**Kick-off memo: motor for small gimbal axes**

Our customers build small stabilised camera gimbals. They drive each axis directly, because gear play shows in the picture. For them we need a frameless outer-rotor brushless torque motor, sold as a matched rotor and stator. The customer supplies bearings, encoder and drive.

**Performance**
- Peak torque 0.45 N·m for 1.5 s, also with the rotor held still
- Continuous torque 0.12 N·m
- 3,300 rpm unloaded
- Cogging no more than 10 mN·m

**Drive (given)**
- Three-phase sine drive, 15 V
- 15 A peak and 4.5 A continuous, at the crest of the sine
- Three 300 mm leads, leaving at the load end

**Fit (given)**
- Outside diameter 38.1 mm, at most 36 mm long without leads, at most 200 g
- The load is an open ring with a 37.6 mm recess, 2.8 mm deep, and four M1.6 screws on a 35.4 mm circle
- The stator sits on a fixed 11 mm carbon-steel spindle. A 2 x 14 mm cross pin (ISO 2338) lies at the front of the spindle's rear shoulder, sunk 0.2 mm into it, and a 12.3 mm clamp ring presses from the load end
- The customer's bearings hold the rotor within 0.1 mm of runout
- The spindle mount passes heat at 5 K/W or better, from its surface to air of up to 40 °C

**Environment**
- Damp outdoor air. The motor is open at both ends and must not shed rust

**Volume and cost**
- 500 a year, at a factory cost of about 150 dollars

We are a small motor workshop. Coils are wound by hand, as we have no winding machine, and the budget covers one new press tool.

The designer's answer:

**A narrow window for the torque constant**

The drive sets the motor's strength. A peak of 0.45 N·m at 15 A needs at least 0.030 N·m/A, and 0.12 N·m at 4.5 A needs 0.027. Speed sets the upper limit. At 3,300 rpm (346 rad/s) the voltage between two leads must stay under 15 V, which allows 15 / 346 x 0.866 = 0.0375 N·m/A. I aim for 0.033, which leaves room for warm magnets and a short core.

**Eighteen slots for a smooth picture**

With eight poles, twelve slots and one coil to a tooth would be easiest to wind. That motor cogs in 24 steps a turn, and its winding factor is 0.866. With the same turns and magnets it gives 0.030 N·m/A, so 2% of flux lost to warmth puts the peak below 0.45 N·m. Nine slots reach a factor of 0.945, but pull the rotor to one side.

Eighteen slots keep the 0.945, balance the pull and cog in 72 finer steps. The price is overlapping coils, which suit our hand winders.

**Sharing out 19 mm of radius**

From the outside inward come a 2.75 mm sleeve wall, 2.05 mm magnets, 0.4 mm of air, the core and a 1.6 mm hub wall. The customer's 0.1 mm of runout leaves at least 0.3 mm of the air gap.

The magnets have a remanence of 1.1 T. They give 1.1 x 2.05 / (2.05 + 0.4 x 1.05) = 0.91 T in the gap, and I count on 0.88 T after the slot openings and the steel.

- **Sleeve:** half a pole is 4.34 mm wide, so the wall carries 0.88 x 4.34 / 2.75 = 1.4 T. A 2 mm wall would make room for a larger core, but the wider poles would put 2.0 T into it and saturate it.
- **Teeth:** 2.4 mm wide, they carry 0.88 x 4.82 / (2.4 x 0.97) = 1.8 T.
- **Yoke:** 2.31 mm deep, it carries at most 0.88 x 4.34 / (2.31 x 0.97) = 1.7 T. A keyway would narrow it, so the core's bore is plain.

The magnets' 36 degree arcs give a fundamental of 1.066 T. With 36 turns a phase and a 22 mm core, the torque constant is 3 x 36 x 0.945 x 1.066 x 0.0138 x 0.022 = 0.033 N·m/A.

**Copper that goes in by hand**

Each phase is one unbroken wire through six coils of six turns. Twelve 0.475 mm wires lie in a slot, and their copper fills 39% of it. That is tight for hand work. The 1.0 mm slot mouth passes one enamelled wire of 0.54 mm at a time.

Two phases in series measure 2 x 2.5 m x 0.0176 / 0.177 = 0.50 ohm, or 0.53 with the leads. At 0.12 N·m the current is 3.64 A, and the heat is 0.75 x 3.64² x 0.67 = 6.7 W, with the warm winding at 0.67 ohm.

The hardest case is a held rotor, where one phase may carry the full 13.6 A. That puts about 62 W into 4.1 g of copper, or roughly 40 K a second. After 1.5 s from 100 °C the wire is near 160 °C, so I choose class 200 enamel.

**One press tool, spent on the core**

A 22 mm core takes 61 sheets of 0.35 mm silicon steel, M270-35A, or 30,500 sheets a year. Laser cutting needs no tool, but at even 50 cents a sheet it would take 30 of our 150 dollars. The single press tool therefore goes to a progressive die for the laminations. The sheets come with bonding varnish, so one bake between stops makes them a core without welds or rivets.

The insulation is aramid paper and needs no die. Two 0.25 mm end insulators are laser cut. Eighteen 0.08 mm liners and eighteen 0.13 mm wedges are cut and formed hot.

**Magnets that find their own places**

Neodymium magnets would cost less. Warmed by 60 K, they lose about 7% of their flux against 2% for samarium-cobalt, and they rust sooner in damp air. I buy samarium-cobalt arcs with an epoxy coat.

They could be spaced by a loose jig while the epoxy cures. Instead the sleeve has a land behind them with eight pockets, 1.5 mm deep. Ribs with 0.1 mm of play a side space the magnets and clock them to the screw holes. Each magnet overhangs the core by 1.3 mm at both ends, so nothing pulls along the axis.

The sleeve is 430 stainless, which is magnetic and needs no plating on its 38.1 mm diameter. It is turned from tube in one chucking, so that bore and pilot run true, then drilled, tapped and milled.

**The spindle takes torque and heat**

The hub is also turned from 430. The core is epoxied to its seat, where peak torque shears the bond at 450 / (7.1 x 937) = 0.07 MPa. A slot across the rear flange takes the cross pin, at about 36 N a side.

Nearly all heat leaves through the hub. An aluminium hub would conduct better, but even at the 10 W of a full 4.5 A the steel wall costs under 1 K, and aluminium would grow loose on a steel spindle.

**Leads on the part that stands still**

The leads come from the stator, so they never flex. Three lead joints and the star point lie one behind another round the front end turns. Each is a soldered copper band in a glass-fibre sleeve. Two crossing passes of aramid tape lace the ring, and take any pull on the leads.

**Building it, and taking it apart**

1. Bake the core and bond it to the hub in a jig that clocks it to the drive slot.
2. Add end insulators and liners, wind the three phases in together, and slide in the wedges.
3. Test the insulation between phases, then solder, sleeve and lace the joints. Test again, varnish and bake.
4. Glue in the north magnets, then the south ones.
5. Guide the rotor over the stator on a screw jig, with film in the gap, since the magnets would snatch it.

Rotor and stator part on the same jig. A varnished winding can't be repaired, so the stator is replaced whole.

**Check against the brief**

- **Peak torque:** not shown yet. A 21.8 mm core with magnets 2% down gives 0.48 N·m at 15 A, only 7% spare on an assumed 0.88 T. A field calculation must confirm it with the teeth saturating at 15 A. The 1.5 s at a held rotor is to be tested.
- **Continuous torque:** the current is met, with 0.14 N·m at 4.5 A in that same worst case. The temperature is to be tested. At 5 K/W the spindle's surface reaches about 75 °C, and a poorer mount means less torque.
- **Speed:** met by calculation. 3,300 rpm needs 13.2 V of the 15.
- **Cogging:** to be tested; I estimate 6 mN·m.
- **Size:** met. It is 38.1 mm across and 32.4 mm long, of 36 allowed, including the front end turns, which stand 3.4 mm out of the sleeve.
- **Mass:** met. Metal and magnets weigh 178 g, and leads, paper and resin add about 6 g, within the 200 g.
- **Load, spindle, runout and leads:** met. A 37.6 x 2.9 mm pilot suits the 2.8 mm recess, with M1.6 threads on 35.4 mm. The 11 mm H7 hub has a 12.5 mm mouth for the clamp ring and a 2.0 mm deep slot over 1.8 mm of pin. The 300 mm leads leave at the load end, where the customer must hold them clear of the turning load ring.
- **Damp air:** to be tested. The sheets' cut edges have only varnish.
- **Cost:** not costed; parts and winding hours for 500 a year must be priced before release. The lamination die, the die-free paper parts and the unplated steel serve it.
- **Workshop limits:** met, with one press tool and hand-wound coils.

Three weak spots remain. With three leads there is no temperature sensor, so the drive's overload trip must guard the winding; I set it at 400 A²s, and must ask the customer whether the drive has one. No paper separates the phases in the end turns or the six slots they share, which rely on enamel and varnish at 15 V; a voltage test between phases must come before the star point is soldered. The inductance is low, about 0.14 mH by estimate, so the drive must be checked for current ripple.

design.py (build123d, millimetres) builds the pieces and their assembly, and ends with product, the parts list, where each made piece names the folder of its shop programs. Its other words: bodies: what moves as one, the first standing still; joins: how the copies of a body hold; joints: a tree, each at 0 in the pose drawn; flexible: thin and springy; cables: drawn only; order: each copy with the way it comes from, and how far; show: about six seconds of the product at work; stands: false if it is held, hung or bolted down; mounted: what a wall, door or bench holds; hosted: borne by the machine named in part_of; part_of: the larger machine; in_place: wound, tied or threaded where it sits; yearly: how many are made in a year; spec: the ratings, loads, sizes and flows of such a product; drives: what moves each axis.

FILE: design.py
"""Frameless outer-rotor brushless torque motor: 38.1 mm, 8 poles, 18 slots, three phases in star."""

import math

from build123d import *

# The motor's axis is each piece's z, with the lead end toward +z. Depths are measured back from the sleeve's front face.

# Rotor sleeve: magnetic stainless steel, which closes the flux and carries the torque to the load
SLEEVE_D, SLEEVE_L, SLEEVE_BORE = 38.1, 29.0, 32.6
PILOT_D, PILOT_L = 37.6, 2.9  # centres the load's flange
GROOVE_D, GROOVE_AT, GROOVE_W = 36.7, 0.7, 1.1  # the screw holes open into its floor
REAR_BORE = 30.6  # leaves a land behind the magnets, with a pocket for the end of each
POCKET_D, POCKET_L, POCKET_PLAY = 32.8, 1.5, 0.1  # a magnet stops on its pocket's floor, and the ribs on both sides space it and clock it to the screw holes
NOTCH_W, NOTCH_DEPTH, NOTCH_R, NOTCH_PAST = 3.2, 0.4, 1.0, 0.3  # each rib's flanks are cut from the rear, and clear the magnets' corners
LEAD_IN, LEAD_IN_ANGLE = 0.5, 15
EDGE = 0.1
REAR_EDGE, ROOT_R = 0.3, 0.2
SCREWS, SCREW_CIRCLE, SCREW_ANGLE = 4, 35.4, 70
THREAD_D, THREAD_PITCH, TAP_DRILL = 1.6, 0.35, 1.25  # ISO metric M1.6
THREAD_L, DRILL_L, DRILL_POINT = 3.5, 4.6, 140

# Magnets: north and south in turn, evenly spaced
POLES, MAGNET_ARC, MAGNET_BORE, MAGNET_AT = 8, 36, 28.4, 0.3
MAGNET_L = 24.6  # overhangs the core evenly at both ends, so that nothing pulls along the axis
MAGNET_CORNER, MAGNET_EDGE, BOND_LINE = 0.4, 0.15, 0.05
POLE_PITCH, STOP_AT = 360 / POLES, MAGNET_AT + MAGNET_L
RIB_AT = STOP_AT - POCKET_L

# Core: 0.4 mm of air between its teeth and the magnets
CORE_D, CORE_AT, SLOTS, SLOT_MOUTH = 27.6, 1.6, 18, 1.0
CORE_L = 22.0  # stacked to height and baked between stops: a sheet more or less holds it to +-0.2
SHEET_T, STACKING = 0.35, 0.97  # the steel's share of that height; the rest is the sheets' bonding varnish
SHEET_STEEL = "electrical steel M270-35A"
SHEET_STOCK = f"{SHEET_STEEL}, EN 10106, fully processed, bonding varnish on both sides"
TOOTH_W, TIP_R = 2.4, 0.2  # the teeth carry the magnets' flux at 1.8 T
SLOT_FOOT = 10.0
SLOT_HEAD, SHOULDER_R = 12.6, 0.55  # a square head, with a round shoulder under each tooth tip: how far out their centres lie, and their radius
SHEETS, SLOT_PITCH = round(CORE_L * STACKING / SHEET_T), 360 / SLOTS
SHEET_PITCH = CORE_L / SHEETS

# Hub: the sleeve's steel; it is solid, so the laminated yoke round it carries the flux
HUB_D, HUB_AT, HUB_BORE = 14.2, 0.3, 11.0  # the bore is H7, for the host's spindle
MOUTH_D, MOUTH_L = 12.5, 1.7
FLANGE_D, FLANGE_L, RELIEF_W, RELIEF_D = 15.0, 3.0, 1.0, 13.9  # the core stops on the rear flange
DRIVE_W, DRIVE_L = 2.02, 2.0  # a slot across the flange takes the spindle's cross pin, ISO 2338 2 x 14, which clocks the stator and bears its torque
CORE_BORE = HUB_D + 2 * BOND_LINE  # plain, since a keyway would narrow the yoke; a jig centres the core and clocks it to the drive slot while the epoxy cures
SEAT_L = CORE_AT - HUB_AT + CORE_L
HUB_L = SEAT_L + FLANGE_L

# Insulation
FIBRE_T, FIBRE_D, FIBRE_BORE = 0.25, 27.4, 15.3
LINER_T, WEDGE_T, SLOT_PLAY = 0.08, 0.13, 0.01
LINER_LAP = 85  # degrees round the slot's shoulder: each leg runs behind the wedge for 0.7 and ends just over the tooth tip's edge
CUFF = 0.4  # liners and wedges stand out of the end insulators by this, and by 0.3 on the longest core
WEDGE_INSET = LINER_T + 2 * SLOT_PLAY
FACE = CORE_L / 2 + FIBRE_T  # from the core's middle to an end insulator's face
LINER_L = 2 * (FACE + CUFF)

# Winding: two-layer lap, 6 coils of 6 turns a phase, for 0.033 N m/A (the sine's crest) and 0.53 ohm between two leads
WIRE_D, ENAMEL_D, COIL_SPAN = 0.475, 0.54, 2  # IEC 60317 grade 2: the copper, and the most that it measures over its enamel
WIRE_BEND = 0.85  # on the centre line: the inside of a bend is no tighter than the wire's heat-shock mandrel of 1.12
# Each turn's place, along and across its slot: in the top of the coil's first slot, and in the bottom of the next but one
OUTER_PLACES = [(12.63, -0.46), (11.7, 0.1), (12.27, 0), (12.08, 0.54), (12.0, -0.53), (12.63, 0.46)]
INNER_PLACES = [(9.87, 0.09), (11.45, -0.43), (10.9, -0.22), (10.33, -0.23), (10.6, 0.28), (11.2, 0.38)]
# A wire's way over a core face: its height at the first bend, the bends between as (degrees, radius, height), and its height at the last.
REAR_TURNS = [  # from each turn's outer place to its inner one; degrees from the coil's first slot
    (1.75, [(-3, 10.95, 3.3), (4, 9.0, 3.0), (15.5, 8.4, 1.9)], 0.7),
    (1.15, [(7, 10.35, 1.95), (18.5, 11.0, 2.0), (24.5, 10.15, 1.25)], 1.55),
    (1.05, [(3, 10.9, 3.35), (22.5, 9.0, 1.7), (26, 10.55, 0.25)], 1.4),
    (0.65, [(10, 10.6, 2.7), (31.5, 9.7, 1.3)], 1.0),
    (1.45, [(0, 10.8, 2.85), (14, 8.75, 2.8), (41.5, 9.9, 1.2)], 0.5),
    (1.15, [(6, 11.15, 2.85), (11.5, 10.55, 3.2), (21, 9.4, 2.5), (37, 10.35, 1.6)], 0.6),
]
FRONT_TURNS = [  # from the next turn's outer place to it
    (0.6, [(2, 11.6, 2.45), (7, 10.15, 0.8), (6, 8.15, 1.5), (19, 8.95, 0.3)], 1.05),
    (0.7, [(1, 12.7, 1.85), (2.5, 11.4, 3.0), (13.5, 11.15, 2.05), (27.5, 9.85, 2.7), (37, 8.45, 1.45)], 1.65),
    (1.1, [(7.5, 10.75, 1.0), (20.5, 12.05, 2.15), (23, 9.95, 1.85), (36, 10.8, 0.95)], 0.45),
    (1.45, [(3, 11.95, 1.75), (5.5, 11.45, 1.6), (23.5, 9.5, 2.35)], 0.75),
    (0.3, [(4.5, 12.55, 2.5), (5, 10.75, 2.0), (23, 9.0, 2.6), (33.5, 9.05, 1.15), (42.5, 9.0, 1.2)], 0.65),
]
# From coil to coil; degrees from the slot that the wire leaves
OUTER_LINK = (1.6, [(-5, 11.2, 2.85), (-20.5, 10.35, 3.05), (-26, 10.5, 2.5), (-42, 11.1, 2.85)], 1.85)
INNER_LINK = (1.0, [(-0.5, 8.55, 2.05), (-21, 8.55, 1.45), (-34, 8.4, 1.7), (-39.5, 9.45, 1.7)], 1.0)
GROUP_LINK = (2.05, [(-7, 10.55, 3.15), (-40.5, 11.15, 3.15), (-61.5, 7.55, 2.55)], 0.95)
# Each phase: its first coil, its lead's colour, and its two tails from the slots outward; degrees from +x
PHASES = {
    "A": dict(coil=5, lead="white", start=(1.0, [(139, 8.05, 2.25)]), finish=(1.6, [(201.5, 10.6, 3.65), (237, 11.65, 3.2)])),
    "B": dict(coil=11, lead="red", start=(0.95, [(259, 8.2, 2.25)]), finish=(1.6, [(314, 11.05, 3.0)])),
    "C": dict(coil=8, lead="black", finish=(1.7, [(261, 10.7, 3.65)]),
              start=(0.95, [(200.5, 8.7, 2.05), (170.5, 8.7, 2.5), (148.5, 8.45, 3.5), (136, 8.45, 2.65),
                            (119, 8.55, 2.6), (93.5, 8.7, 2.6), (100.5, 10.25, 4.0)])),
}

# Four soldered joints, one behind the other round the front end turns: a copper band round the bared ends, and a sleeve over it
JOINT_R, JOINT_H = 9.1, 3.72
SPLICES, STAR = {"white": 174, "red": 232, "black": 128}, 284  # degrees from +x
BAND_D, BAND_BORE, BAND_L = 1.36, 1.3, 2.0  # holds three wires, or one wire and a lead's strands
WRAP_D, WRAP_L, TAIL_RUN = 1.76, 5.0, 3.1  # the sleeve laps the enamel and the lead's jacket by 1.5
# A wire lies against the band's wall: how far off its axis, and at what angle round it
SEAT_OFF, LEAD_SEAT, STAR_SEATS = (BAND_BORE - ENAMEL_D) / 2, 240, {"A": 90, "B": 210, "C": 330}

# Lacing: one stitch to a tooth, twice round the ring, so that the two passes cross over each slot
TAPE_T, TAPE_LAYER = 0.08, 0.11  # the tape's thickness, and how far the second pass lies off the bundle
RING_IN, RING_OUT, RING_UNDER, RING_WAIST = 8.1, 11.75, 0.21, 1.3  # the bundle inside the tape: radii, and heights over the end insulator's face
RING_FOOT_R, RING_IN_R = 0.9, 0.9
FRONT_TOP, LEAD_TOP, REAR_TOP = (3.5, 1.4, 0.7), (4.6, 1.7, 0.55), (3.5, 1.4, 1.0)
LEAD_EXIT, BULGE_FROM, BULGE_TO, BULGE_RAMP = 200, 106, 300, 20  # degrees: the ring swells where it ties down the leads and joints
# A stitch at even steps, as (advance, half width) in degrees: outward under the bundle, gathered between two cuffs, then back over its top to the next tooth
STITCH_UNDER = [(0, 8.3), (0, 7.6), (0, 5.6), (0, 4.4), (0, 4.2), (0, 4.0), (0, 3.8), (0, 3.7), (0, 3.7), (0, 3.8)]
STITCH_OVER = [(0, 3.9), (0, 3.9), (0, 3.9), (0.1, 3.9), (0.6, 4.2), (2, 4.8), (4.5, 5.4), (7.7, 5.8), (11, 6), (14.2, 6.4), (17, 7), (18.8, 7.7), (19.7, 8.2), (20, 8.4)]

# The leads are bent once, at about 1.5 mm radius, where they leave the ring, and never flex.
# Flying leads, 22 AWG stranded, PTFE, as (degrees, radius, height); of their 300 mm only the first 10 to 20 are drawn
LEAD_D = 1.2
LEADS = {
    "black": ("black plastic", [(144, 9.45, 3.7), (160, 10.9, 3.5), (182, 10.8, 3.65), (191, 10.95, 3.45), (198, 11.4, 3.8), (204, 13.15, 4.8), (200, 14.8, 6.5), (197, 15.3, 9.0)]),
    "red": ("#cf2621 plastic", [(216, 9.45, 3.7), (207, 9.95, 4.3), (204, 10.95, 5.65), (202, 11.6, 7.4), (191, 12.0, 10.3), (184, 12.9, 11.7)]),
    "white": ("#f1ecdc plastic", [(190, 9.45, 3.7), (195, 9.8, 4.5), (197, 10.4, 6.7), (192, 12.0, 8.2), (189, 13.8, 9.5)]),
}

FRONT = Location((0, 0, SLEEVE_D / 2), (90, 0, 0))
CORE = FRONT * Pos(0, 0, -CORE_AT - CORE_L / 2)
LEAD_IN_RISE = LEAD_IN * math.tan(math.radians(LEAD_IN_ANGLE))


def polar(degrees, radius):
    return radius * math.cos(math.radians(degrees)), radius * math.sin(math.radians(degrees))


def over_core(degrees, radius, height, end=1):
    """A point over the front (1) or rear (-1) end insulator, measured from the core's middle."""
    return Vector(*polar(degrees, radius), end * (FACE + height))


def slot_half(radius):
    """From a point on a slot's centre line to the flank of the tooth beside it."""
    return radius * math.sin(math.radians(SLOT_PITCH / 2)) - TOOTH_W / 2


def flank(radius, inset, side=1):
    """The foot of that point on the flank, set in from the steel."""
    x, y = polar(FLANK_ANGLE, slot_half(radius) - inset)
    return Vector(radius + x, side * y)


SHOULDER_OFF = (slot_half(SLOT_HEAD) - SHOULDER_R) / math.cos(math.radians(SLOT_PITCH / 2))  # from the slot's centre line to a shoulder's centre
FLANK_ANGLE = 90 + SLOT_PITCH / 2  # where a shoulder runs into the flank


def on_head(degrees, inset, side=1):
    """A point on a shoulder of the slot's head, so far from its crown, set in from the steel."""
    x, y = polar(degrees, SHOULDER_R - inset)
    return Vector(SLOT_HEAD + x, side * (SHOULDER_OFF + y))


def make_rotor_sleeve():
    outer, pilot, groove, bore, rear = (d / 2 for d in (SLEEVE_D, PILOT_D, GROOVE_D, SLEEVE_BORE, REAR_BORE))
    with BuildPart() as sleeve:
        with BuildSketch(Plane.XZ) as wall:
            Polygon(
                (bore + LEAD_IN_RISE, 0), (bore, -LEAD_IN), (bore, -RIB_AT), (rear + REAR_EDGE, -RIB_AT), (rear, -RIB_AT - REAR_EDGE),
                (rear, REAR_EDGE - SLEEVE_L), (rear + REAR_EDGE, -SLEEVE_L), (outer - REAR_EDGE, -SLEEVE_L), (outer, REAR_EDGE - SLEEVE_L),
                (outer, -PILOT_L), (pilot, -PILOT_L), (pilot, -EDGE), (pilot - EDGE, 0),
                align=None,
            )
            with Locations((groove, -GROOVE_AT)):
                Rectangle(outer - groove, GROOVE_W, align=(Align.MIN, Align.MAX), mode=Mode.SUBTRACT)
            fillet(wall.vertices().sort_by_distance((bore, -RIB_AT))[0], ROOT_R)
        revolve(axis=Axis.Z)
        with PolarLocations(SCREW_CIRCLE / 2, SCREWS, SCREW_ANGLE):
            Hole(THREAD_D / 2, THREAD_L)
            Hole(TAP_DRILL / 2, DRILL_L)
        # A notch along each flank of each magnet
        with BuildSketch(Plane.XY.offset(NOTCH_PAST - RIB_AT)):
            for side in (1, -1):
                with PolarLocations(bore + NOTCH_DEPTH, POLES, side * MAGNET_ARC / 2):
                    with Locations((0, side * (POCKET_PLAY - NOTCH_W / 2))):
                        RectangleRounded(NOTCH_W, NOTCH_W, NOTCH_R, align=(Align.MAX, Align.CENTER))
        extrude(amount=-SLEEVE_L, mode=Mode.SUBTRACT)
        # The pockets between them
        with BuildSketch(Plane.XY.offset(-STOP_AT)):
            with PolarLocations(0, POLES):
                Polygon((0, 0), polar(-MAGNET_ARC / 3, SLEEVE_D), polar(MAGNET_ARC / 3, SLEEVE_D), align=None)
            Circle(POCKET_D / 2, mode=Mode.INTERSECT)
        extrude(amount=POCKET_L + NOTCH_PAST, mode=Mode.SUBTRACT)
    return sleeve.part


def make_magnet():
    with BuildPart() as magnet:
        with BuildSketch() as face:
            Circle(SLEEVE_BORE / 2 - BOND_LINE)
            Circle(MAGNET_BORE / 2, mode=Mode.SUBTRACT)
            Polygon((0, 0), polar(-MAGNET_ARC / 2, SLEEVE_D), polar(MAGNET_ARC / 2, SLEEVE_D), align=None, mode=Mode.INTERSECT)
            fillet(face.vertices(), MAGNET_CORNER)
        extrude(amount=-MAGNET_L)
        chamfer(magnet.edges().group_by(Axis.Z)[0] + magnet.edges().group_by(Axis.Z)[-1], MAGNET_EDGE)
    return magnet.part


def make_hub():
    seat, bore, mouth, flange = HUB_D / 2, HUB_BORE / 2, MOUTH_D / 2, FLANGE_D / 2
    with BuildPart() as hub:
        with BuildSketch(Plane.XZ):
            Polygon(
                (mouth, 0), (mouth, -MOUTH_L), (bore + EDGE, -MOUTH_L), (bore, -MOUTH_L - EDGE),
                (bore, REAR_EDGE - HUB_L), (bore + REAR_EDGE, -HUB_L), (flange - EDGE, -HUB_L), (flange, EDGE - HUB_L),
                (flange, -SEAT_L), (seat, -SEAT_L), (seat, -LEAD_IN), (seat - LEAD_IN_RISE, 0),
                align=None,
            )
            with Locations((RELIEF_D / 2, -SEAT_L)):
                Rectangle(flange - seat, RELIEF_W, align=Align.MIN, mode=Mode.SUBTRACT)
        revolve(axis=Axis.Z)
        with BuildSketch(Plane.YZ):
            with Locations((0, -HUB_L)):
                Rectangle(DRIVE_W, DRIVE_L, align=(Align.CENTER, Align.MIN))
                Trapezoid(DRIVE_W + 2 * REAR_EDGE, REAR_EDGE, 45, align=(Align.CENTER, Align.MIN))
        extrude(amount=FLANGE_D, both=True, mode=Mode.SUBTRACT)
    return hub.part


def toothed_ring(outside, bore):
    """The core's outline: parallel teeth, and square-headed slots that open outward."""
    with BuildSketch() as slot:
        with BuildLine():
            for side in (1, -1):
                Line(flank(SLOT_FOOT, 0, side), on_head(FLANK_ANGLE, 0, side))
                ThreePointArc(on_head(FLANK_ANGLE, 0, side), on_head(45, 0, side), on_head(0, 0, side))
            Line(on_head(0, 0), on_head(0, 0, -1))
            ThreePointArc(flank(SLOT_FOOT, 0), (SLOT_FOOT - slot_half(SLOT_FOOT), 0), flank(SLOT_FOOT, 0, -1))
        make_face()
        with Locations((SLOT_HEAD, 0)):
            Rectangle(outside / 2, SLOT_MOUTH, align=(Align.MIN, Align.CENTER))
        fillet(slot.vertices().filter_by_position(Axis.X, SLOT_HEAD, outside / 2), TIP_R)
    with BuildSketch() as ring:
        Circle(outside / 2)
        Circle(bore / 2, mode=Mode.SUBTRACT)
        with PolarLocations(0, SLOTS):
            add(slot.sketch, mode=Mode.SUBTRACT)
    return ring.sketch


def make_lamination():
    with BuildPart() as lamination:
        extrude(toothed_ring(CORE_D, CORE_BORE), SHEET_T, dir=(0, 0, 1))
    return lamination.part


def make_end_insulator():
    with BuildPart() as insulator:
        extrude(toothed_ring(FIBRE_D, FIBRE_BORE), FIBRE_T, dir=(0, 0, 1))
    return insulator.part


def make_slot_liner():
    """Lines the slot on +x from tooth tip to tooth tip, and leaves the mouth open for the wire."""
    outer, inner, rim = SLOT_PLAY, SLOT_PLAY + LINER_T, 90 - LINER_LAP
    with BuildPart() as liner:
        with BuildSketch():
            with BuildLine():
                for inset in (outer, inner):
                    ThreePointArc(flank(SLOT_FOOT, inset), (SLOT_FOOT - slot_half(SLOT_FOOT) + inset, 0), flank(SLOT_FOOT, inset, -1))
                    for side in (1, -1):
                        Line(flank(SLOT_FOOT, inset, side), on_head(FLANK_ANGLE, inset, side))
                        ThreePointArc(on_head(FLANK_ANGLE, inset, side), on_head(45, inset, side), on_head(rim, inset, side))
                for side in (1, -1):
                    Line(on_head(rim, outer, side), on_head(rim, inner, side))
            make_face()
        extrude(amount=LINER_L / 2, both=True)
    return liner.part


def make_slot_wedge():
    """A shallow channel that lies inside the liner's legs and shuts the slot on +x."""
    radius = SHOULDER_R - WEDGE_INSET
    with BuildPart() as wedge:
        with BuildSketch():
            with Locations((SLOT_HEAD, 0)):
                SlotCenterToCenter(2 * SHOULDER_OFF, 2 * radius, rotation=90)
                SlotCenterToCenter(2 * SHOULDER_OFF, 2 * (radius - WEDGE_T), rotation=90, mode=Mode.SUBTRACT)
                Rectangle(SHOULDER_R, 2 * (SHOULDER_OFF + SHOULDER_R), align=(Align.MIN, Align.CENTER), mode=Mode.INTERSECT)
        extrude(amount=LINER_L / 2, both=True)
    return wedge.part


def outer_wire(coil, turn, height, end=1):
    return Vector(*OUTER_PLACES[turn], end * (FACE + height)).rotate(Axis.Z, coil * SLOT_PITCH)


def inner_wire(coil, turn, height, end=1):
    return Vector(*INNER_PLACES[turn], end * (FACE + height)).rotate(Axis.Z, (coil + COIL_SPAN) * SLOT_PITCH)


def bends(table, slot=0, end=1):
    return [over_core(slot * SLOT_PITCH + degrees, radius, height, end) for degrees, radius, height in table]


def coil_path(coil):
    """Six turns, from the outer side's front to the inner side's front. The wires lie straight in the slots, and move on one place over the front face."""
    def end_turn(way, outer, inner, end):
        rise, table, fall = way
        return [outer_wire(coil, outer, rise, end), *bends(table, coil, end), inner_wire(coil, inner, fall, end)]

    path = end_turn(REAR_TURNS[0], 0, 0, -1)
    for turn, (front, rear) in enumerate(zip(FRONT_TURNS, REAR_TURNS[1:]), 1):
        path += end_turn(front, turn, turn - 1, 1)[::-1] + end_turn(rear, turn, turn, -1)
    return path


def inner_slots(phase):
    """The six slots in whose bottom a phase lies."""
    return [(PHASES[phase]["coil"] + COIL_SPAN * (1 - k) + group) % SLOTS for group in (0, SLOTS // 2) for k in range(3)]


def joint_plane(degrees):
    """A joint lies along the ring: z is its axis and x points outward."""
    return Plane(over_core(degrees, JOINT_R, JOINT_H), x_dir=(*polar(degrees, 1), 0), z_dir=(*polar(degrees + 90, 1), 0))


def tail_side(plane, point):
    """The end of a joint (1 or -1) that faces this point."""
    return math.copysign(1, plane.to_local_coords(point).Z)


def phase_path(phase):
    """The corners of one unbroken wire, from its lead's splice to the star point: two groups of three coils, the middle one wound the other way."""
    data, coil_end = PHASES[phase], {outer_wire: 0, inner_wire: -1}

    def link(way, leaves, coil, enters, next_coil):
        slot = coil + COIL_SPAN * (leaves is inner_wire)
        return [leaves(coil, coil_end[leaves], way[0]), *bends(way[1], slot), enters(next_coil, coil_end[enters], way[2])]

    def group(coil):
        middle, last = coil - COIL_SPAN, coil - 2 * COIL_SPAN
        return (coil_path(coil)[::-1] + link(OUTER_LINK, outer_wire, coil, outer_wire, middle)
                + coil_path(middle) + link(INNER_LINK, inner_wire, middle, inner_wire, last) + coil_path(last)[::-1])

    def tail(way, leaves, coil, plane, seat):
        path = [leaves(coil, coil_end[leaves], way[0]), *bends(way[1])]
        side = tail_side(plane, path[-1])
        return path + [plane.from_local_coords((*polar(-seat, SEAT_OFF), side * along)) for along in (TAIL_RUN, -BAND_L / 2)]

    near, far = data["coil"], data["coil"] - SLOTS // 2
    start = tail(data["start"], inner_wire, near, joint_plane(SPLICES[data["lead"]]), LEAD_SEAT)
    finish = tail(data["finish"], outer_wire, far - 2 * COIL_SPAN, joint_plane(STAR), STAR_SEATS[phase])
    return start[::-1] + group(near) + link(GROUP_LINK, outer_wire, near - 2 * COIL_SPAN, inner_wire, far) + group(far) + finish


def fillet_line(corners, radii):
    """Straights through the corners, joined by bends."""
    edges, here = [], corners[0]
    for before, corner, after, radius in zip(corners, corners[1:], corners[2:], radii):
        into, out = (corner - before).normalized(), (after - corner).normalized()
        setback = radius * math.tan(math.radians(into.get_angle(out)) / 2)
        begin, end = corner - into * setback, corner + out * setback
        edges += [Edge.make_line(here, begin), Edge.make_tangent_arc(begin, into, end)]
        here = end
    return Wire([*edges, Edge.make_line(here, corners[-1])])


def make_phase(phase):
    corners = phase_path(phase)
    with BuildPart() as winding:
        with BuildSketch(Plane(corners[0], z_dir=corners[1] - corners[0])):
            Circle(ENAMEL_D / 2)
        sweep(path=fillet_line(corners, [WIRE_BEND] * len(corners)))
    return winding.part


def make_phase_a():
    return make_phase("A")


def make_phase_b():
    return make_phase("B")


def make_phase_c():
    return make_phase("C")


def make_tube(outside, bore, length):
    with BuildPart() as tube:
        Cylinder(outside / 2, length)
        Hole(bore / 2)
    return tube.part


def make_splice_band():
    return make_tube(BAND_D, BAND_BORE, BAND_L)


def make_splice_wrap():
    return make_tube(WRAP_D, BAND_D, WRAP_L)


def bundle_outline(top):
    """Points and outward normals round the section of the end turns, one for each step of a stitch."""
    height, shoulder, slope = top
    halves = (
        (STITCH_UNDER, [(RING_IN, RING_WAIST), (RING_IN, RING_UNDER), (RING_OUT, RING_UNDER), (RING_OUT, RING_WAIST)], [RING_FOOT_R] * 2),
        (STITCH_OVER, [(RING_OUT, RING_WAIST), (RING_OUT, height), (RING_IN + slope, height), (RING_IN, height - slope), (RING_IN, RING_WAIST)], [shoulder, RING_IN_R, RING_IN_R]),
    )
    outline = []
    for steps, corners, radii in halves:
        line = fillet_line([Vector(corner) for corner in corners], radii)
        outline += [(line @ (k / len(steps)), (line % (k / len(steps))).rotate(Axis.Z, -90)) for k in range(len(steps))]
    return outline


def make_lacing(top, bulge, hand, layer, steps):
    """One pass of flat tape, wound round the end turns from the tooth beside the leads."""
    stitch, plain, swollen = STITCH_UNDER + STITCH_OVER, bundle_outline(top), bundle_outline(bulge)

    def on_bundle(step, degrees, off):
        ramp = min(max(1 + min(degrees % 360 - BULGE_FROM, BULGE_TO - degrees % 360) / BULGE_RAMP, 0), 1)
        share = (1 - math.cos(math.pi * ramp)) / 2
        point, normal = (a + (b - a) * share for a, b in zip(plain[step], swollen[step]))
        radius, height, _ = point + normal.normalized() * off
        return Vector(*polar(degrees, radius), height)

    def section(count):
        tooth, step = divmod(count, len(stitch))
        advance, half = stitch[step]
        middle = LEAD_EXIT + hand * ((tooth + 0.5) * SLOT_PITCH + advance)
        inner, outer = ([on_bundle(step, middle + side * half, off) for side in (-1, 0, 1)] for off in (layer, layer + TAPE_T))
        return Wire([Edge.make_spline(inner), Edge.make_line(inner[-1], outer[-1]), Edge.make_spline(outer[::-1]), Edge.make_line(outer[0], inner[0])])

    sections = [section(count) for count in range(steps)]
    stitches = [Solid.make_loft(sections[k:k + len(stitch) + 1]) for k in range(0, steps - 1, len(stitch))]
    with BuildPart() as lacing:
        add(stitches, clean=False)
    return lacing.part


def make_front_lacing(hand=1, layer=0):
    """The last stitch's way back over the top is left out: the leads come out between the tape's ends."""
    return make_lacing(FRONT_TOP, LEAD_TOP, hand, layer, SLOTS * len(STITCH_UNDER + STITCH_OVER) - len(STITCH_OVER) + 1)


def make_front_cross_lacing():
    return make_front_lacing(-1, TAPE_LAYER)


def make_rear_lacing(hand=1, layer=0):
    return make_lacing(REAR_TOP, REAR_TOP, hand, layer, SLOTS * len(STITCH_UNDER + STITCH_OVER))


def make_rear_cross_lacing():
    return make_rear_lacing(-1, TAPE_LAYER)


def flying_lead(colour):
    """A lead from the end of its band, under the lacing, which takes any pull on it, and out to the drive."""
    finish, table = LEADS[colour]
    plane, way = joint_plane(SPLICES[colour]), bends(table)
    side = tail_side(plane, way[0])
    way.insert(0, plane.from_local_coords((0, 0, side * BAND_L / 2)))
    headings = [plane.z_dir * side, *(b - a for a, b in zip(way, way[2:])), way[-1] - way[-2]]
    core = Plane(CORE)
    return {"d": LEAD_D, "finish": finish,
            "through": [["stator", core.from_local_coords(point), (core.from_local_coords(heading) - core.origin).normalized()] for point, heading in zip(way, headings)]}


def copies(name, count):
    return [f"{name}-{k + 1}" for k in range(count)]


if __name__ == "__main__":
    magnet, lamination, insulator = make_magnet(), make_lamination(), make_end_insulator()
    liner, wedge = make_slot_liner(), make_slot_wedge()
    band, wrap = make_splice_band(), make_splice_wrap()
    poles = [FRONT * Location((0, 0, -MAGNET_AT), (0, 0, k * POLE_PITCH)) for k in range(POLES)]
    slots = [CORE * Rot(0, 0, k * SLOT_PITCH) for k in range(SLOTS)]
    joints = [CORE * joint_plane(degrees).location for degrees in (*SPLICES.values(), STAR)]
    front_face, rear_face = CORE * Pos(0, 0, FACE), CORE * Location((0, 0, -FACE), (180, 0, 0))
    assembly = Compound(children=[
        FRONT * Pos(0, 0, -HUB_AT) * make_hub(),  # Hub-1
        *[CORE * Pos(0, 0, (k + 0.5) * SHEET_PITCH - (CORE_L + SHEET_T) / 2) * lamination for k in range(SHEETS)],  # Lamination
        CORE * Pos(0, 0, CORE_L / 2) * insulator,  # End insulator-1
        CORE * Pos(0, 0, -FACE) * insulator,  # End insulator-2
        *[place * liner for place in slots],  # Slot liner
        *[place * wedge for place in slots],  # Slot wedge
        CORE * make_phase_a(),  # Phase A-1
        CORE * make_phase_b(),  # Phase B-1
        CORE * make_phase_c(),  # Phase C-1
        *[place * band for place in joints],  # Splice band
        *[place * wrap for place in joints],  # Splice wrap
        front_face * make_front_lacing(),  # Front lacing-1
        front_face * make_front_cross_lacing(),  # Front cross lacing-1
        rear_face * make_rear_lacing(),  # Rear lacing-1
        rear_face * make_rear_cross_lacing(),  # Rear cross lacing-1
        FRONT * make_rotor_sleeve(),  # Rotor sleeve-1
        *[place * magnet for place in poles[0::2]],  # North magnet
        *[place * magnet for place in poles[1::2]],  # South magnet
    ])

SHEET_COPIES, LINERS, WEDGES = copies("Lamination", SHEETS), copies("Slot liner", SLOTS), copies("Slot wedge", SLOTS)
NORTH, SOUTH = copies("North magnet", POLES // 2), copies("South magnet", POLES // 2)
MAGNETS = NORTH + SOUTH
WINDINGS = [f"Phase {phase}-1" for phase in PHASES]
BANDS, WRAPS = copies("Splice band", len(SPLICES) + 1), copies("Splice wrap", len(SPLICES) + 1)  # the last of each is the star point's
LACINGS = ["Front lacing", "Front cross lacing", "Rear lacing", "Rear cross lacing"]
FROM_FRONT, FROM_REAR = [0, -1, 0], [0, 1, 0]
ARC_MAGNET = f"Sm2Co17 arc magnet, 1.1 T, {MAGNET_ARC} degrees, {SLEEVE_BORE - 2 * BOND_LINE:.1f} x {MAGNET_BORE} x {MAGNET_L}, epoxy coated"
MAGNET = {"finish": "#3b3e46 paint", "material": "samarium-cobalt", "grams": 4.0}
TAPE = {"bought": f"flat aramid lacing tape, {TAPE_T} mm, tan", "finish": "#d0a66b plastic", "material": "fabric", "grams": 0.06, "flexible": True}
MAGNET_WIRE = {"bought": f"enamelled copper winding wire {WIRE_D} mm, grade 2, class 200; 2.5 m for six coils", "finish": "copper", "material": "copper", "grams": 4.1}

product = {
    "name": "Frameless outer-rotor brushless torque motor, 38.1 mm",
    "yearly": 500,
    "part_of": "gimbal axis",
    "stands": False,
    "mounted": ["Hub-1"],
    "pieces": {
        "Rotor sleeve": {"folder": "rotor_sleeve", "material": "stainless steel 430", "finish": "stainless steel", "inside": "#17171a paint"},
        "North magnet": {"bought": f"{ARC_MAGNET}, north inside", **MAGNET},
        "South magnet": {"bought": f"{ARC_MAGNET}, south inside", **MAGNET},
        "Hub": {"folder": "hub", "material": "stainless steel 430", "finish": "stainless steel"},
        # The coil comes annealed and varnished; the varnish insulates the sheets from each other and bonds them
        "Lamination": {"folder": "lamination", "material": SHEET_STEEL, "finish": "#35342f paint"},
        # End insulators, liners and wedges are aramid paper, class 220
        "End insulator": {"folder": "end_insulator", "material": "card", "finish": "#33332f plastic"},
        "Slot liner": {"folder": "slot_liner", "material": "card", "finish": "#cfc4aa plastic"},
        "Slot wedge": {"folder": "slot_wedge", "material": "card", "finish": "#cfc4aa plastic"},
        # Wire off the reel, wound into the slots by hand, one unbroken length a phase; drawn over its enamel
        **{f"Phase {phase}": MAGNET_WIRE for phase in PHASES},
        # The leads' bared strands and the tin-silver solder that fill the bands aren't drawn
        "Splice band": {"bought": f"tinned copper foil, {BAND_L} wide", "finish": "tin", "material": "copper", "flexible": True},
        "Splice wrap": {"bought": f"braided glass-fibre sleeving, class 200, {BAND_D} x {WRAP_D}, cut to {WRAP_L:g}", "finish": "#f1ecdc plastic", "material": "fabric", "grams": 0.007},
        # Each pass is knotted at both ends; the knots aren't drawn
        **{lacing: TAPE for lacing in LACINGS},
    },
    "bodies": {"stator": ["Hub-1"], "rotor": ["Rotor sleeve-1", *MAGNETS]},
    "joins": [
        # Heat-cured epoxy holds the magnets, the end insulators and the core, whose seat sees 0.07 MPa at peak torque; their own varnish bonds the sheets
        *[[magnet, "Rotor sleeve-1", "glue"] for magnet in MAGNETS],
        *[[sheet, below, "glue"] for below, sheet in zip(["Hub-1", *SHEET_COPIES], SHEET_COPIES)],
        *[[sheet, "Hub-1", "glue"] for sheet in SHEET_COPIES[math.ceil(RELIEF_W / SHEET_PITCH):]],
        ["End insulator-1", SHEET_COPIES[-1], "glue"],
        ["End insulator-2", SHEET_COPIES[0], "glue"],
        # Baked impregnating varnish bonds the winding into one mass; it also bonds each liner to the edges of all the sheets, which isn't listed
        *[[LINERS[slot], winding, "glue"] for winding, phase in zip(WINDINGS, PHASES) for slot in inner_slots(phase)],
        *[[wedge, liner, "glue"] for wedge, liner in zip(WEDGES, LINERS)],
        ["Front cross lacing-1", "End insulator-1", "glue"],
        ["Rear cross lacing-1", "End insulator-2", "glue"],
        *[[band, winding, "solder"] for band, winding in zip(BANDS, WINDINGS)],
        *[[BANDS[-1], winding, "solder"] for winding in WINDINGS],
        *[[wrap, band, "glue"] for wrap, band in zip(WRAPS, BANDS)],
        # Each pass is tied round all three phases
        *[[f"{lacing}-1", WINDINGS[0], "tie"] for lacing in LACINGS],
    ],
    # Frameless: the spindle and its two bearings belong to the host
    "joints": [{"name": "rotor", "type": "hinge", "on": "stator", "moves": "rotor", "at": FRONT.position, "axis": FROM_FRONT, "hosted": True}],
    # The rated torque makes 10 W of heat with the copper at 100 C. That holds for a mount of 5.5 K/W or less from the hub's bore to air of 40 C,
    # Unloaded it runs at 3,700 rpm, where the laminations lose about 1.3 W.
    "drives": [{"joint": "rotor", "by": ["Lamination-1", "Rotor sleeve-1"], "rated": 0.14, "peak": 0.45, "speed": 22200, "brake": False}],
    # Supply: the host's three-phase servo drive, 15 V, 4.5 A lasting and 15 A peak (the sine's crest), with an overload trip at 400 A2 s; its stop circuit cuts the drive and the rotor coasts.
    # White lead to phase A, red to phase B, black to phase C; the phases meet in the star point. The host's spindle earths the hub, and clamps it by the counterbore's step.
    # The motor has no board, brake, sensor or plug: the encoder is on the host's axis.
    "cables": [flying_lead(colour) for colour in LEADS],
    "order": [
        {"put": ["Hub-1"]},
        # The sheets drop onto a mandrel with a blade in one slot, any way round, until the height is reached; one bake bonds them all
        {"group": "core", "steps": [{"put": SHEET_COPIES[:1]}, *({"put": [sheet], "from": FROM_FRONT, "travel": 5} for sheet in SHEET_COPIES[1:])]},
        {"put": ["@core"], "from": FROM_FRONT, "travel": HUB_L},
        {"put": ["End insulator-1"], "from": FROM_FRONT, "travel": 5},
        {"put": ["End insulator-2"], "from": FROM_REAR, "travel": 5},
        {"put": LINERS, "from": FROM_FRONT, "travel": SLEEVE_L},
        # The coils overlap, so the three phases are wound in together, coil by coil, between feeder strips in the slot mouths
        *[{"put": [winding], "in_place": "wound"} for winding in WINDINGS],
        {"put": WEDGES, "from": FROM_REAR, "travel": SLEEVE_L},
        *[{"put": [band], "in_place": "wound"} for band in BANDS],
        # Each sleeve waits on its lead or wires while the joint is soldered, and is then slid over it
        *[{"put": [wrap], "in_place": "threaded"} for wrap in WRAPS],
        *[{"put": [f"{lacing}-1"], "in_place": "tied"} for lacing in LACINGS],
        # The north magnets go into every other pocket, then the south ones; their own pull holds them to the bore while the epoxy cures
        {"group": "rotor", "steps": [{"put": ["Rotor sleeve-1"]}, *({"put": poles, "from": FROM_FRONT, "travel": SLEEVE_L} for poles in (NORTH, SOUTH))]},
        # After the stator is varnished and baked; a guided jig and a film in the gap keep the magnets from snatching it
        {"put": ["@rotor"], "from": FROM_REAR, "travel": 30},
    ],
    "show": [
        {"move": {"rotor": 90}, "seconds": 1},
        {"move": {"rotor": -45}, "seconds": 1.2},
        {"move": {"rotor": 0}, "seconds": 0.6},
        {"move": {"rotor": 720}, "seconds": 3.2, "steady": True},
    ],
    "spec": {
        "size": [SLEEVE_D, None, SLEEVE_D],
        "grams": 175,
        "volts": 15,
        "loads": [{"joint": "rotor", "newton_metres": 0.45}],
        "mates": [["Rotor sleeve-1", f"PCD {SCREW_CIRCLE}"], ["Hub-1", f"bore {HUB_BORE:g} H7"]],
    },
}
